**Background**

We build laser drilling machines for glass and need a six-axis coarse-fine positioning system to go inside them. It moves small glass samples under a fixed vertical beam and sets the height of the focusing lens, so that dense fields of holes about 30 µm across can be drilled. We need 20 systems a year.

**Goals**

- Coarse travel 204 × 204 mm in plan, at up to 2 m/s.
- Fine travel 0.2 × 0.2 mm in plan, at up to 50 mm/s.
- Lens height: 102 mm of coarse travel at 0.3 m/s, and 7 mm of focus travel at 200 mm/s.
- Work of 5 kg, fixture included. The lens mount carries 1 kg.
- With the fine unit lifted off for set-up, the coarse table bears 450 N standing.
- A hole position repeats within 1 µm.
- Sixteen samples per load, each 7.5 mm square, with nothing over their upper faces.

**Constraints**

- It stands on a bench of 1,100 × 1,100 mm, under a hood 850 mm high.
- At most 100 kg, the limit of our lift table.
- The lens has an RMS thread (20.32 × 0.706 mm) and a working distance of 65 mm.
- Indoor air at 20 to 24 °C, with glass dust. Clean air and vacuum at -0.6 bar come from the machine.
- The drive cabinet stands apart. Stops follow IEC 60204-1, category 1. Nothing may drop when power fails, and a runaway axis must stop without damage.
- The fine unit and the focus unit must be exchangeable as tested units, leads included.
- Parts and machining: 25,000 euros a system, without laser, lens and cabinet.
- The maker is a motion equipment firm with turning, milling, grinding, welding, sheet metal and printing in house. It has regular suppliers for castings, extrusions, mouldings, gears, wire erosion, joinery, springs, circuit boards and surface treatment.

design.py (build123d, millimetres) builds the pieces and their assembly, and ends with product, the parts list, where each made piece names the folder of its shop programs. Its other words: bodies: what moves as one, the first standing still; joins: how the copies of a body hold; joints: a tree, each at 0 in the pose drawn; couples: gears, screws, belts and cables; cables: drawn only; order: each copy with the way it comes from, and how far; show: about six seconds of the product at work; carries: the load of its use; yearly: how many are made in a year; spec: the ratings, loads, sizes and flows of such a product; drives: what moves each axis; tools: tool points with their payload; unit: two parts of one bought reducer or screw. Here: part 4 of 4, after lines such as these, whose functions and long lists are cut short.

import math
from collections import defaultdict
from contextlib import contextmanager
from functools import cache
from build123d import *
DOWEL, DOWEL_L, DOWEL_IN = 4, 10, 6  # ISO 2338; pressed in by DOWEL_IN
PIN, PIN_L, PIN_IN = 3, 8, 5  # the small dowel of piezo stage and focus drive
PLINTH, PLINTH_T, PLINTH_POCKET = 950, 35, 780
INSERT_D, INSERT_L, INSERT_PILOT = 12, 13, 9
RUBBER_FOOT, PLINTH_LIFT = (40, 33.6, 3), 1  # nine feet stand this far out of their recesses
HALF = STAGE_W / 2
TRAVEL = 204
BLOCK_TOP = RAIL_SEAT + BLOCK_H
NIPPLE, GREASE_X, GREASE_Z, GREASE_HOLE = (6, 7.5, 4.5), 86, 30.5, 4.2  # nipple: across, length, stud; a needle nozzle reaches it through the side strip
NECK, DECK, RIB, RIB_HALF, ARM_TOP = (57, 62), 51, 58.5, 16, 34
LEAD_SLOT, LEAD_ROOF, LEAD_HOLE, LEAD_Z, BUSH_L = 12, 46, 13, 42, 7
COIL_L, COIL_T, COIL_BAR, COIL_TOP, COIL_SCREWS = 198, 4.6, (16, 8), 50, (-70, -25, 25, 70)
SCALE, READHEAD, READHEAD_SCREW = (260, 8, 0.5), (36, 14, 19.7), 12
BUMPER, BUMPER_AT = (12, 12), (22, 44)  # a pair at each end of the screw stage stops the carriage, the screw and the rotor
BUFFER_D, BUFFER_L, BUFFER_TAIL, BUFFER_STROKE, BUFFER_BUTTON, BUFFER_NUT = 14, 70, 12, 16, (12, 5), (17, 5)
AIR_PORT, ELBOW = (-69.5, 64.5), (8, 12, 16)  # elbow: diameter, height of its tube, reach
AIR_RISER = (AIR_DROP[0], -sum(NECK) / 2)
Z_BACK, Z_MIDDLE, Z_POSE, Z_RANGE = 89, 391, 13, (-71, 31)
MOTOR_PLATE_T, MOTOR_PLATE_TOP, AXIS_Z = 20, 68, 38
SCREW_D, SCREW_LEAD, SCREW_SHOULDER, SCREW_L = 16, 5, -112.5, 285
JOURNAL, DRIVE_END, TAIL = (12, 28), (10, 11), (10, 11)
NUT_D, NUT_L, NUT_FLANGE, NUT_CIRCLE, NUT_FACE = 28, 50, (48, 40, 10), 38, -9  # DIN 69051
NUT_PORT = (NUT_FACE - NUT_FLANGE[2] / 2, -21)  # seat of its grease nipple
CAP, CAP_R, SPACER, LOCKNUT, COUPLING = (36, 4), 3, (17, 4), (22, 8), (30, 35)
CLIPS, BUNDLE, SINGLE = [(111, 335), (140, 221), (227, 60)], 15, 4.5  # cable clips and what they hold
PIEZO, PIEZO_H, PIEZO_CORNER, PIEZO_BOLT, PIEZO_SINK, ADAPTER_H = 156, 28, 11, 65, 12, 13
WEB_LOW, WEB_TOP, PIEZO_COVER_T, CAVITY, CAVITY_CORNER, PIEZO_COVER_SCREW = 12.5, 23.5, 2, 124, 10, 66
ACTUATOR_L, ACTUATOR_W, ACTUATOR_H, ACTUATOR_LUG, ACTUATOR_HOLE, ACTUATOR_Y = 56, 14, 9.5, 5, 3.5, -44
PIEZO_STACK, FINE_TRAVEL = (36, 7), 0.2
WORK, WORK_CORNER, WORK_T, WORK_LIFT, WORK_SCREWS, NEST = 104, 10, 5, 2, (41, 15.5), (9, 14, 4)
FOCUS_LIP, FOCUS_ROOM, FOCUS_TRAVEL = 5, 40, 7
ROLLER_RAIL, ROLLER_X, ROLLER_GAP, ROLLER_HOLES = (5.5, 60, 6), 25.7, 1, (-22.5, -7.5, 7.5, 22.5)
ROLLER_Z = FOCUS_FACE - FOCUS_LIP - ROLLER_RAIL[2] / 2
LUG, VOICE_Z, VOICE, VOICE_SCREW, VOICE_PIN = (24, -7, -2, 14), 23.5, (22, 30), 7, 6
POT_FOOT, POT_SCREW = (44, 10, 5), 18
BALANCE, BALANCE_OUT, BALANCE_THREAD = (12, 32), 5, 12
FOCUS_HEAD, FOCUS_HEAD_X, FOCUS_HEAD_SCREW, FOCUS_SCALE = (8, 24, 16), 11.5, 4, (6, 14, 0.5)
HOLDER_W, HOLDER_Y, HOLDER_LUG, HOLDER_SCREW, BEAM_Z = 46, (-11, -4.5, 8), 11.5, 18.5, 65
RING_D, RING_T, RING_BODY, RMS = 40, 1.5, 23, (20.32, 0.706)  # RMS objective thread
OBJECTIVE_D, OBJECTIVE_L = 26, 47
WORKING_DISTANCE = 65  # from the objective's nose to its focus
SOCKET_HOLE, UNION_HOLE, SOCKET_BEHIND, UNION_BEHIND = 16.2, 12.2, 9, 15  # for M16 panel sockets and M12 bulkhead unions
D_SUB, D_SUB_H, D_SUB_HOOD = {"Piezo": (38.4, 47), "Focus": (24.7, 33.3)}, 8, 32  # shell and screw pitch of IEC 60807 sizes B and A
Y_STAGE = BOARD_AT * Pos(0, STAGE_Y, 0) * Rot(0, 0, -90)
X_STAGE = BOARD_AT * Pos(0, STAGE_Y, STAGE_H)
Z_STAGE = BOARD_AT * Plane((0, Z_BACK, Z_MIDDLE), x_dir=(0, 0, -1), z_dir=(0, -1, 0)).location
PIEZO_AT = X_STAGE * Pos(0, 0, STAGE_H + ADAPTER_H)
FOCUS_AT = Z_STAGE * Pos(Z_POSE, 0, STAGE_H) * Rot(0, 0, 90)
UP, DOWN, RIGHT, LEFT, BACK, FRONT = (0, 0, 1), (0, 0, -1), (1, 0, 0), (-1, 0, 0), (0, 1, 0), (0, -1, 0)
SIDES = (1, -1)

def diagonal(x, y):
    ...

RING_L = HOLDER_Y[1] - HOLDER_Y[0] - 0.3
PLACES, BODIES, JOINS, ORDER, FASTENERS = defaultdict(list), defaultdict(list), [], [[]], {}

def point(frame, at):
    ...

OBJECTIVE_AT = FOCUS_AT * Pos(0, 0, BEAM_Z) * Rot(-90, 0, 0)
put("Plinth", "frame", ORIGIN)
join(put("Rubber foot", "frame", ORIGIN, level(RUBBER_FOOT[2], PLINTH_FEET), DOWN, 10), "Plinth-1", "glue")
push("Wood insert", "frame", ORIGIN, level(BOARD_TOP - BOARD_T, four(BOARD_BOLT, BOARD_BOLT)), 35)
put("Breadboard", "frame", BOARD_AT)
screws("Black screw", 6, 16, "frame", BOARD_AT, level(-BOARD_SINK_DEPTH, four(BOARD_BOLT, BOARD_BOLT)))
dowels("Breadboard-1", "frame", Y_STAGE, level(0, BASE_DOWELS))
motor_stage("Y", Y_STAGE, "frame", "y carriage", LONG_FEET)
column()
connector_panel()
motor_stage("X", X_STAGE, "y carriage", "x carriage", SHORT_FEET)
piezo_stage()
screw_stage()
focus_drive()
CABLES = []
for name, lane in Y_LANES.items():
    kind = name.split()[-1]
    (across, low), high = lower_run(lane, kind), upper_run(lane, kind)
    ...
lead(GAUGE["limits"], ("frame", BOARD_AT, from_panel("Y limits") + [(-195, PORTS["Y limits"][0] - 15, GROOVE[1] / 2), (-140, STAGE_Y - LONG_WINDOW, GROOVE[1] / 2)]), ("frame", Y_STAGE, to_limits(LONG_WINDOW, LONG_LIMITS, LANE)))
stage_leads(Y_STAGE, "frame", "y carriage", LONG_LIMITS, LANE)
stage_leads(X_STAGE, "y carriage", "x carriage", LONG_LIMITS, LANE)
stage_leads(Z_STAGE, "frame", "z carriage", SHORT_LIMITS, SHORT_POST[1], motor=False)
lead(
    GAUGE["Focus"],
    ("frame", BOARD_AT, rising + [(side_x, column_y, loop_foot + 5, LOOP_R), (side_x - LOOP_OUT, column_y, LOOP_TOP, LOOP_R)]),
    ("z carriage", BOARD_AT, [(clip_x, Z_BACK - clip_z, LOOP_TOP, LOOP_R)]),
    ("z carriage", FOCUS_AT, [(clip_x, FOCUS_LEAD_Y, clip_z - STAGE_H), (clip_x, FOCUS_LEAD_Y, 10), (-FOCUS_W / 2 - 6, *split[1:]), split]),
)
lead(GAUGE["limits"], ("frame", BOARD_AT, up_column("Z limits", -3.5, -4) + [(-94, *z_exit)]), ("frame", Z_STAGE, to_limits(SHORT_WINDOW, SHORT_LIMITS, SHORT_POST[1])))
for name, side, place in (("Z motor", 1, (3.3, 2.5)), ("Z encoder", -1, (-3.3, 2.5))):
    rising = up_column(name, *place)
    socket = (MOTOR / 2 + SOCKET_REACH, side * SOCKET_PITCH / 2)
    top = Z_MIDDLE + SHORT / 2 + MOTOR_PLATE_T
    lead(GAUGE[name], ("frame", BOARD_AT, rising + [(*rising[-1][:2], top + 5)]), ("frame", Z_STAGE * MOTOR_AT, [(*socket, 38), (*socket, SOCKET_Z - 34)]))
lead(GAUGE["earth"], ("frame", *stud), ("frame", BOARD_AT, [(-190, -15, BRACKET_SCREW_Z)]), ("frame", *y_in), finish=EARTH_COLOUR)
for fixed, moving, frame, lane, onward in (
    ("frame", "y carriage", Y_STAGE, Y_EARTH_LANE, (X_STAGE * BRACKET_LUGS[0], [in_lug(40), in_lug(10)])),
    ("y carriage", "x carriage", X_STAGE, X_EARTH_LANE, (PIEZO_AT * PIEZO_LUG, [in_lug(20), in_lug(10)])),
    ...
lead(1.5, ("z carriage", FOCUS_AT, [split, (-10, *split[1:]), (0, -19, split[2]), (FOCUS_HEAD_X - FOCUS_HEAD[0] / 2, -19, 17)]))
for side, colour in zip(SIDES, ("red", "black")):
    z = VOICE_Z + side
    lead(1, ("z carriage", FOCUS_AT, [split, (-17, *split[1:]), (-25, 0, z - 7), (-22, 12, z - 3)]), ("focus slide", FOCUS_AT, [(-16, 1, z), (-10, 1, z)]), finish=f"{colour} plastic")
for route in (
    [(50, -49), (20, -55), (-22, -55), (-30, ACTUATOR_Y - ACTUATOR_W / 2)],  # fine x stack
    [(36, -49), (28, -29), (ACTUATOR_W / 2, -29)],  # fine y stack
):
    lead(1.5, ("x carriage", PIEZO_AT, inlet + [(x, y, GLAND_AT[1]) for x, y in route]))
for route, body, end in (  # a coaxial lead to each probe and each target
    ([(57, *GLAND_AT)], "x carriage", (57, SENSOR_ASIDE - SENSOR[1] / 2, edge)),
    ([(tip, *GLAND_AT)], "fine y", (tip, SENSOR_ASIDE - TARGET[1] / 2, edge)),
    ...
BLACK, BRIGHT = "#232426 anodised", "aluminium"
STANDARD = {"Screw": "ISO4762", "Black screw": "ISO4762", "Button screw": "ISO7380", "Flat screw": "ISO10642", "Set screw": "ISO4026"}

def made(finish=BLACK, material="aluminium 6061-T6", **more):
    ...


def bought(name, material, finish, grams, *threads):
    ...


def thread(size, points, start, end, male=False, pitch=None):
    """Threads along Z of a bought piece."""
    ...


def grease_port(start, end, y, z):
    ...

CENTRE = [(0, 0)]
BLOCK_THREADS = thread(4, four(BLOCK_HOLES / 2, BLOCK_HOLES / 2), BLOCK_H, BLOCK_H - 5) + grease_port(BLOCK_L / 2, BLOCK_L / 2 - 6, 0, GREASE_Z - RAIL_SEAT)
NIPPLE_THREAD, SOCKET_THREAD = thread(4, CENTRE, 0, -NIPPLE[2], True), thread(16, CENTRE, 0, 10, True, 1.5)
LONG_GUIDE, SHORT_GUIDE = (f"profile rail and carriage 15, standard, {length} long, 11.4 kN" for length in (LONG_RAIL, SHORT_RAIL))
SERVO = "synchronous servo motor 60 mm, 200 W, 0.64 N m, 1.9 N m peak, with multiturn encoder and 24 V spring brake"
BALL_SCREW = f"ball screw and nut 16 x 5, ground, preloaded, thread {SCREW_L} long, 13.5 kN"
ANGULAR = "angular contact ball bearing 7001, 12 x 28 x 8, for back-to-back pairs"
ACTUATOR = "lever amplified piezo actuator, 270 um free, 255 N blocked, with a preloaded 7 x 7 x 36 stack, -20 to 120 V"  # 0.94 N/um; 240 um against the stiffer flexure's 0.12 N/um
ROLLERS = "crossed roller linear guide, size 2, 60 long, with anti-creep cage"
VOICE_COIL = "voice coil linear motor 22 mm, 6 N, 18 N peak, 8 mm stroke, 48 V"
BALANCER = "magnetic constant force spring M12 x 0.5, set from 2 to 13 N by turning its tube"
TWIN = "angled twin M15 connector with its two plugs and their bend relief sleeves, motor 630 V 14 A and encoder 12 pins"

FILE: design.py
MADE = {
    "Plinth": made("white paint", "MDF"),
    "Breadboard": made("#a0a3a7 anodised"),
    "Connector panel": made(material="aluminium 5052-H32"),
    "Piezo cover": made(material="aluminium 5052-H32"),
    "Long cover": made(BRIGHT, "aluminium 5052-H32"),
    "Short cover": made(BRIGHT, "aluminium 5052-H32"),
    "Long strip": made("blackened steel", "stainless steel 304"),
    "Short strip": made("blackened steel", "stainless steel 304"),
    "Side yoke": made("nickel", "mild steel S235"),
    "Centre yoke": made("nickel", "mild steel S235"),
    "Limit board": made("green plastic", "FR4"),
    "Lead duct": made("black plastic", "PA12"),
    "Bearing spacer": made("blackened steel", "steel C45"),
    "Work plate": made(BRIGHT),
    "Objective ring": made("brass", "brass C360", threads=thread(RMS[0], CENTRE, -RING_L, RING_T, pitch=RMS[1])),
    **{name: made(BRIGHT) for name in ("Magnet post", "Nut block", "Bearing block", "Bearing cap", "Platform core")},
    **{name: made() for name in (
        "Column side right", "Column side left", "Tie rod", "Column foot", "Motor stage base", "Screw stage base", "End plate", "Tail plate", "Motor plate",
        "Coil saddle", "Nut saddle", "Table", "Chain tray", "Chain bracket", "Piezo adapter", "Flexure body", "Platform",
        "Focus adapter", "Focus housing", "Focus slide", "Objective holder")},
}

BOUGHT = {
    "Long rail": bought(LONG_GUIDE, "bearing steel", "ground steel", 609),
    "Guide block": bought(LONG_GUIDE, "bearing steel", "ground steel", 180, BLOCK_THREADS),
    "Short rail": bought(SHORT_GUIDE, "bearing steel", "ground steel", 405),
    "Z guide block": bought(SHORT_GUIDE, "bearing steel", "ground steel", 180, BLOCK_THREADS),
    "Block nipple": bought("funnel grease nipple M4, angled", "brass", "nickel", 2.4, NIPPLE_THREAD),
    "Nut nipple": bought("funnel grease nipple M4, straight", "brass", "nickel", 0.8, NIPPLE_THREAD),
    "Motor magnet": bought("NdFeB block magnet 25 x 13 x 3.5, N45, nickel plated", "NdFeB", "nickel", 8.5),
    "Motor coil": bought("ironless three-phase linear motor coil, 87 N, 300 N peak, 19.9 N/A, 15 A peak, with thermistor", "copper", "copper", 240, thread(3, [(x, 0) for x in COIL_SCREWS], 0, -6)),
    "Scale": bought("absolute optical tape scale 8 mm, self-adhesive, 260 long", "stainless steel", "gold", 8),
    "Readhead": bought("absolute optical encoder readhead, BiSS-C, 5 V 0.25 A", "zinc", "dark grey paint", 22, thread(3, diagonal(READHEAD_SCREW, 0), 0, -6)),
    "Limit magnet": {"bought": "MAGNET 6x3"},
    "Buffer": bought(f"hydraulic shock absorber M14 x 1.5, stroke {BUFFER_STROKE}, 30 J, with its own end stop", "steel", "blackened steel", 65, thread(BUFFER_D, CENTRE, 0, BUFFER_TAIL - BUFFER_L, True)),
    "Buffer nut": bought("hex lock nut M14x1.5, 17 across flats, 5 high", "steel", "blackened steel", 4, thread(BUFFER_D, CENTRE, 0, BUFFER_NUT[1])),
    "Bumper": bought(f"polyurethane bumper {BUMPER[0]} x {BUMPER[1]}, 90 Shore A, on a steel stud M4 x 6", "polyurethane", "blue plastic", 2.3, thread(4, CENTRE, 0, -6, True)),
    "Drag chain": bought("drag chain 38 x 20, pitch 20, radius 24, 21 links that snap open, with shelves, and end brackets that grip the cables", "PA6", "#1b1b1d plastic", 85),
    "Twin socket": bought(TWIN, "zinc", "chrome", 70),
    "Twin plug": bought(TWIN, "zinc", "chrome", 28),
    "Cable sleeve": bought(TWIN, "rubber", "black rubber", 0.4),
    "Air elbow": bought("miniature all-metal swivel elbow, M5 stud, push-in for 4 mm tube, 10 bar", "brass", "nickel", 8, thread(5, CENTRE, 0, -4, True)),
    "Servo motor": bought(SERVO, "aluminium", "#2c2d2f paint", 1150),
    "Servo rotor": bought(SERVO, "steel", "bright steel", 170),
    "Servo socket": bought(SERVO, "zinc", "chrome", 75),
    "Coupling": bought("backlash-free jaw coupling 30 x 35 with slit clamp hubs, bores 10 and 14, 7.5 N m", "aluminium", "aluminium", 50),
    "Ball screw": bought(BALL_SCREW, "bearing steel", "bright steel", 480, thread(JOURNAL[0], CENTRE, -JOURNAL[1], LOCKNUT[1] + 2 - JOURNAL[1], True, 1)),
    "Ball nut": bought(BALL_SCREW, "bearing steel", "grey steel", 220, grease_port(NUT_PORT[1], NUT_PORT[1] + 6, GREASE_Z - AXIS_Z, -NUT_FLANGE[2] / 2)),
    "Fixed bearing inner": bought(ANGULAR, "bearing steel", "bright steel", 7),
    "Fixed bearing outer": bought(ANGULAR, "bearing steel", "bright steel", 15),
    "Tail bearing inner": {"bought": "BEARING 6000"},
    "Tail bearing outer": {"bought": "BEARING 6000"},
    "Locknut": bought("precision bearing locknut M12 x 1, slotted, with a brass-tipped locking screw", "steel", "blackened steel", 15, thread(JOURNAL[0], CENTRE, 0, LOCKNUT[1], pitch=1)),
    "Circlip": {**bought("shaft circlip DIN 471 10 x 1, groove 9.6 x 1.1", "spring steel", "blackened spring steel", 0.4), "flexible": True},
    "Actuator frame": bought(ACTUATOR, "stainless steel", "stainless steel", 22),
    "Piezo stack": bought(ACTUATOR, "piezo ceramic", "green plastic", 14),
    "Actuator lever": bought(ACTUATOR, "stainless steel", "stainless steel", 10, thread(3, [(ACTUATOR_L + side * ACTUATOR_HOLE, 0) for side in SIDES], -ACTUATOR_LUG, -ACTUATOR_H)),
    "Capacitive sensor": bought("capacitive position sensor, guarded probe electrode with a coaxial lead, for a gap of 250 to 750 um", "aluminium", "gold", 2.4),
    "Sensor target": bought("target electrode 10 x 4 with a coaxial lead, for a capacitive position sensor", "aluminium", "gold", 0.06),
    "Vacuum barb": bought("miniature barb fitting M3, for 3 x 2 tube", "brass", "nickel", 0.4, thread(3, CENTRE, 0, -3, True)),
    "Cable gland": bought("cable gland M8, cable 3 to 5 mm", "PA6", "black plastic", 1.6, thread(8, CENTRE, 0, -8, True)),
    "Fixed roller rail": bought(ROLLERS, "bearing steel", "ground steel", 14, thread(2.5, [(0, y) for y in ROLLER_HOLES], 0, -ROLLER_RAIL[2])),
    "Moving roller rail": bought(ROLLERS, "bearing steel", "ground steel", 14),
    "Roller cage": bought(ROLLERS, "bearing steel", "bright steel", 1.4),
    "Voice coil magnet": bought(VOICE_COIL, "steel", "nickel", 66, thread(4, diagonal(POT_SCREW, 0), 0, -POT_FOOT[2])),
    "Voice coil": bought(VOICE_COIL, "copper", "copper", 20, thread(3, diagonal(VOICE_SCREW, 0), 0, 5.5)),
    "Balance tube": bought(BALANCER, "steel", "nickel", 20, thread(BALANCE[0], CENTRE, 0, BALANCE_THREAD, True)),
    "Balance rod": bought(BALANCER, "NdFeB", "bright steel", 5, thread(3, CENTRE, 0, 4.5, True)),
    "Balance nut": bought("hex lock nut M12x0.5, 15 across flats, 2.5 high", "brass", "blackened steel", 1.7, thread(BALANCE[0], CENTRE, 0, 2.5)),
    "Focus readhead": bought("miniature optical encoder readhead, 20 um, 1 Vpp, with reference pulse, 5 V", "aluminium", "dark grey paint", 6, thread(3, diagonal(0, FOCUS_HEAD_SCREW), 0, 6)),
    "Focus scale": bought(f"optical tape scale 6 mm, self-adhesive, {FOCUS_SCALE[1]} long, with a reference mark in its middle", "stainless steel", "gold", 0.4),
    "Stop sleeve": bought("polyurethane sleeve 3 x 5 x 6", "polyurethane", "black rubber", 0.09),
    "Objective": bought(f"laser focusing objective, f 75, 8 mm beam, working distance {WORKING_DISTANCE}, RMS thread", "brass", "#5b5956 paint", 95, thread(RMS[0], CENTRE, 0, 4.5, True, RMS[1])),
    "Motor socket": bought("circular connector M12 M, 5 pins and earth, panel, rear mount, 630 V, 8 A", "brass", "nickel", 20, SOCKET_THREAD),
    "X motor socket": bought("circular connector M12 K, 4 pins and earth, panel, rear mount, 630 V, 12 A", "brass", "nickel", 20, SOCKET_THREAD),
    "Y motor socket": bought("circular connector M12 S, 3 pins and earth, panel, rear mount, 630 V, 12 A", "brass", "nickel", 20, SOCKET_THREAD),
    "Signal socket": bought("circular connector M12 A, 12 pins, shielded, panel, rear mount, 30 V, 1.5 A", "brass", "nickel", 20, SOCKET_THREAD),
    "Piezo connector": bought("mixed D-sub connector 9W4 in a screened hood, 4 coaxial contacts and 5 pins, 250 V, 5 A", "zinc", "nickel", 55, thread(3, diagonal(D_SUB["Piezo"][1] / 2, 0), 0, -6)),
    "Focus connector": bought("D-sub connector in a screened hood, 15 pins, 125 V, 5 A", "zinc", "nickel", 40, thread(3, diagonal(D_SUB["Focus"][1] / 2, 0), 0, -6)),
    "Jack screw": bought("D-sub locking post, M3 stud", "brass", "nickel", 0.9, thread(3, CENTRE, 0, -7, True)),
    "Socket nut": bought("hex lock nut M16x1.5, 19 across flats, 2.8 high", "brass", "nickel", 2.6, thread(16, CENTRE, 0, 2.8, pitch=1.5)),
    "Air union": bought("push-in bulkhead union M12 x 1, 4 mm tube, 10 bar", "brass", "nickel", 18, thread(12, CENTRE, 0, -UNION_BEHIND, True, 1)),
    "Vacuum union": bought("push-in bulkhead union M12 x 1, 3 mm tube, -1 to 10 bar", "brass", "nickel", 18, thread(12, CENTRE, 0, -UNION_BEHIND, True, 1)),
    "Union nut": bought("hex lock nut M12x1, 15 across flats, 2.5 high", "brass", "nickel", 1.7, thread(12, CENTRE, 0, 2.5, pitch=1)),
    "Earth lug": bought("bare crimp ring terminal 1.5 to 2.5 mm2, M4", "copper, tinned", "tin", 1.2),
    "Core lug": bought("bare crimp ring terminal 0.5 to 1 mm2, M4", "copper, tinned", "tin", 0.9),
    "Lock washer": bought("spring lock washer M4, DIN 127 B, 4.1 x 7.6 x 0.9", "spring steel", "zinc steel", 0.2),
    "Earth nut": {"bought": "ISO4032 M4"},
    "Bundle clip": bought(f"moulded cable loop clamp for a {BUNDLE} mm bundle, M4", "PA6", "black plastic", 1),
    "Lead clip": bought(f"moulded cable loop clamp for a {SINGLE} mm lead, M4", "PA6", "black plastic", 0.45),
    "Cable bush": bought(f"nylon edge protection bush for a {LEAD_HOLE} mm hole", "PA6", "black plastic", 0.16),
    "Wood insert": bought("self-tapping screw-in sleeve for wood, M6 inside, 12 x 13", "zinc alloy", "zinc", 4, thread(6, CENTRE, -INSERT_L, -4), thread(INSERT_D, CENTRE, 0, -INSERT_L, True, -3.5)),
    "Dowel": {"bought": f"ISO2338 {DOWEL}x{DOWEL_L}"},
    "Small dowel": {"bought": f"ISO2338 {PIN}x{PIN_L}"},
    "Rubber foot": {"bought": f"FOOT {RUBBER_FOOT[0]}x{RUBBER_FOOT[2]}"},
    **{name: {"bought": f"{STANDARD[kind]} M{size}x{length}", "finish": "blackened steel" if kind == "Black screw" else "stainless steel"} for name, (kind, size, length) in FASTENERS.items()},
}


def slide(name, on, moves, at, axis, travel, **more):
    return {"name": name, "type": "slide", "on": on, "moves": moves, "at": at, "axis": axis, "range": [-travel / 2, travel / 2], **more}


SCREW_AXIS = point(Z_STAGE, (0, 0, AXIS_Z))
FLEXURE_MIDDLE = point(PIEZO_AT, (0, 0, (WEB_LOW + WEB_TOP) / 2))
HOLE = FINE_TRAVEL / 2
NOSE, WORK_FACE = point(OBJECTIVE_AT, (0, 0, HOLDER_Y[0] - OBJECTIVE_L)), point(PIEZO_AT, (0, 0, PIEZO_H + WORK_LIFT + WORK_T))
IN_FOCUS = WORK_FACE[2] + WORKING_DISTANCE - NOSE[2]  # where Z stands for drilling

product = {
    "name": "Six-axis coarse-fine positioning system for laser drilling",
    "yearly": 20,
    "pieces": {**{name: {"folder": name.lower().replace(" ", "_"), **entry} for name, entry in MADE.items()}, **BOUGHT},
    "bodies": dict(BODIES),
    "joins": JOINS,
    "joints": [
        # Ranges are the controller's. On X, Y and Z a limit switch opens 1.5 further on, and the buffers are met after 4 (Z: 3).
        slide("y", "frame", "y carriage", point(Y_STAGE, (0, 0, BLOCK_TOP)), BACK, TRAVEL, flexes="Drag chain-1"),
        slide("x", "y carriage", "x carriage", point(X_STAGE, (0, 0, BLOCK_TOP)), RIGHT, TRAVEL, flexes="Drag chain-2"),
        slide("fine x", "x carriage", "fine x", FLEXURE_MIDDLE, RIGHT, FINE_TRAVEL, flexes="Flexure body-1"),
        slide("fine y", "fine x", "fine y", FLEXURE_MIDDLE, BACK, FINE_TRAVEL, flexes="Flexure body-1"),
        {"name": "z", "type": "slide", "on": "frame", "moves": "z carriage", "at": SCREW_AXIS, "axis": UP, "range": Z_RANGE},
        {"name": "z screw", "type": "hinge", "on": "frame", "moves": "z screw", "at": SCREW_AXIS, "axis": UP},
        slide("focus", "z carriage", "focus slide", point(FOCUS_AT, (0, 0, ROLLER_Z)), UP, FOCUS_TRAVEL),
    ],
    "couples": [{"follows": "z screw", "drive": "z", "ratio": -360 / SCREW_LEAD, "between": ["Ball screw-1", "Ball nut-1"], "unit": True}],
    "drives": [
        # From mid stroke a piezo actuator gives 127 N either way. With 5 kg of work the controller ramps X and Y to 15 m/s2 at most, which asks 83 N of it; a harder jolt goes to the stop pins.
        # The magnetic spring is set to the weight of the focus slide, 2.6 N as drawn and 12.4 N with the full payload, so the voice coil only speeds it up.
        {"joint": "y", "by": ["Motor magnet-14", "Motor coil-1"], "rated": 87, "peak": 300, "speed": 2000},
        {"joint": "x", "by": ["Motor magnet-70", "Motor coil-2"], "rated": 87, "peak": 300, "speed": 2000},
        {"joint": "fine x", "by": ["Actuator frame-2", "Actuator lever-2"], "rated": 100, "peak": 100, "speed": 50},
        {"joint": "fine y", "by": ["Actuator frame-1", "Actuator lever-1"], "rated": 100, "peak": 100, "speed": 50},
        {"joint": "z", "by": ["Servo motor-1", "Servo rotor-1"], "rated": 720, "peak": 2100, "speed": 300, "brake": True},  # 0.64 and 1.9 N m on a 5 mm lead at 90 %
        {"joint": "focus", "by": ["Voice coil magnet-1", "Voice coil-1"], "rated": 6, "peak": 18, "speed": 200},
    ],
    "tools": [
        {"on": "Work plate-1", "at": WORK_FACE, "payload_kg": 5},
        {"on": "Objective-1", "at": NOSE, "payload_kg": 1},
    ],
    "carries": [{"on": ["Work plate-1"], "newtons": 50}],
    # Supplies, all from the cabinet, which is left out:
    #   300 V DC, 12 A (35 A peak), servo bus behind a 16 A breaker and two safety contactors; 48 V DC, 3 A, voice coil bus behind the same contactors;
    #   -20 to 120 V, 2 x 0.3 A, piezo amplifier; 24 V DC, 5 A, logic and brake; 5 V DC, 1.5 A, encoders and limit boards, from the drives.
    # Y and X coils, 4.4 A (15 A for a second): one 5 / 15 A servo channel each; S-coded (Y) and K-coded (X) socket, flat 4 x 0.75 mm2 chain cable, twin connector, coil lead in its duct.
    # Y and X readheads and coil thermistors: BiSS-C and temperature inputs of the same channels; signal socket, flat chain cable, twin connector.
    # Y, X and Z limit boards: two normally closed inputs on each channel; signal socket, lead to J1 of the first board, link from its J2 to J1 of the second, whose J2 stays free.
    #   The six signal sockets carry 5 V only, on the same pins; encoders and limits use different signal pins, so a wrong plug reads as a fault and harms nothing.
    # Z servo, 1.6 A (4.9 A peak), its 24 V 0.4 A brake and its encoder: third servo channel and its brake output; M-coded and signal socket, two leads up the column to the motor's M17 sockets.
    # Piezo stacks and capacitive sensors: two-channel amplifier with sensor inputs; D-sub 9W4, flat lead through both chains, gland.
    #   Each of the four electrodes has its own coaxial line and contact; the stacks have two screened pairs.
    # Voice coil, 0.6 A (1.8 A peak), and focus readhead: 48 V channel with sine and reference inputs, homed on the scale's mark; D-sub 15, 4 mm lead up the column, slack loop.
    # Stop, category 1: the cabinet's stop button and the door switch open a two-channel safety relay. It shuts the laser at once and the drives brake (Y in 0.15 s);
    #   after 0.3 s it drops both contactors and the piezo amplifier and closes the Z brake. Without power, break contacts short the X and Y phases, and the buffers take what is left.
    # Earth: 1.5 mm2 from the stud on the connector panel to the Y base, the X base and the piezo stage, and by the earth core of each motor cable to its saddle or motor.
    #   The seats of end plates, covers, strips and tables are masked from the anodising, so their screws bond them to base or saddle.
    # Purge air, 0.3 bar: two unions, blue hoses, elbows on the X and Y tables, drillings that open under the covers.
    # Vacuum for the work, -0.6 bar, switched by a valve in the cabinet: union, 3 mm hose through both chains, barb on the platform's core, grooves under the work plate.
    "cables": CABLES,
    "order": ORDER[0],
    "show": [
        {"move": {"x": 95, "y": -95}, "seconds": 1},
        {"move": {"x": 21, "y": 46, "z": IN_FOCUS}, "seconds": 1.3},
        {"move": {"fine x": HOLE, "fine y": HOLE, "focus": -3}, "seconds": 0.4},
        {"move": {"fine x": -HOLE, "fine y": -HOLE, "focus": 3}, "seconds": 0.4},
        {"move": {"x": -21, "y": 4}, "seconds": 0.5},
        {"move": {"fine x": HOLE, "fine y": HOLE, "focus": -3}, "seconds": 0.4},
        {"move": {"x": -95, "y": 70, "z": 25, "fine x": 0, "fine y": 0, "focus": 0}, "seconds": 1.2},
        {"move": {"x": 0, "y": 0, "z": 0}, "seconds": 1},
    ],
    "spec": {
        "size": [PLINTH, PLINTH, 745],
        "grams": 82000,
        "loads": [{"on": "Table-2", "newtons": 450, "way": DOWN}, {"on": "Objective holder-1", "newtons": 10, "way": DOWN}],
        "flows": [{"of": "air", "bar": 0.3, "bore": 2, "in": point(stage, (HALF - 5, *AIR_PORT)), "out": point(stage, (*AIR_RISER, DECK - 1))} for stage in (Y_STAGE, X_STAGE)],
    },
}
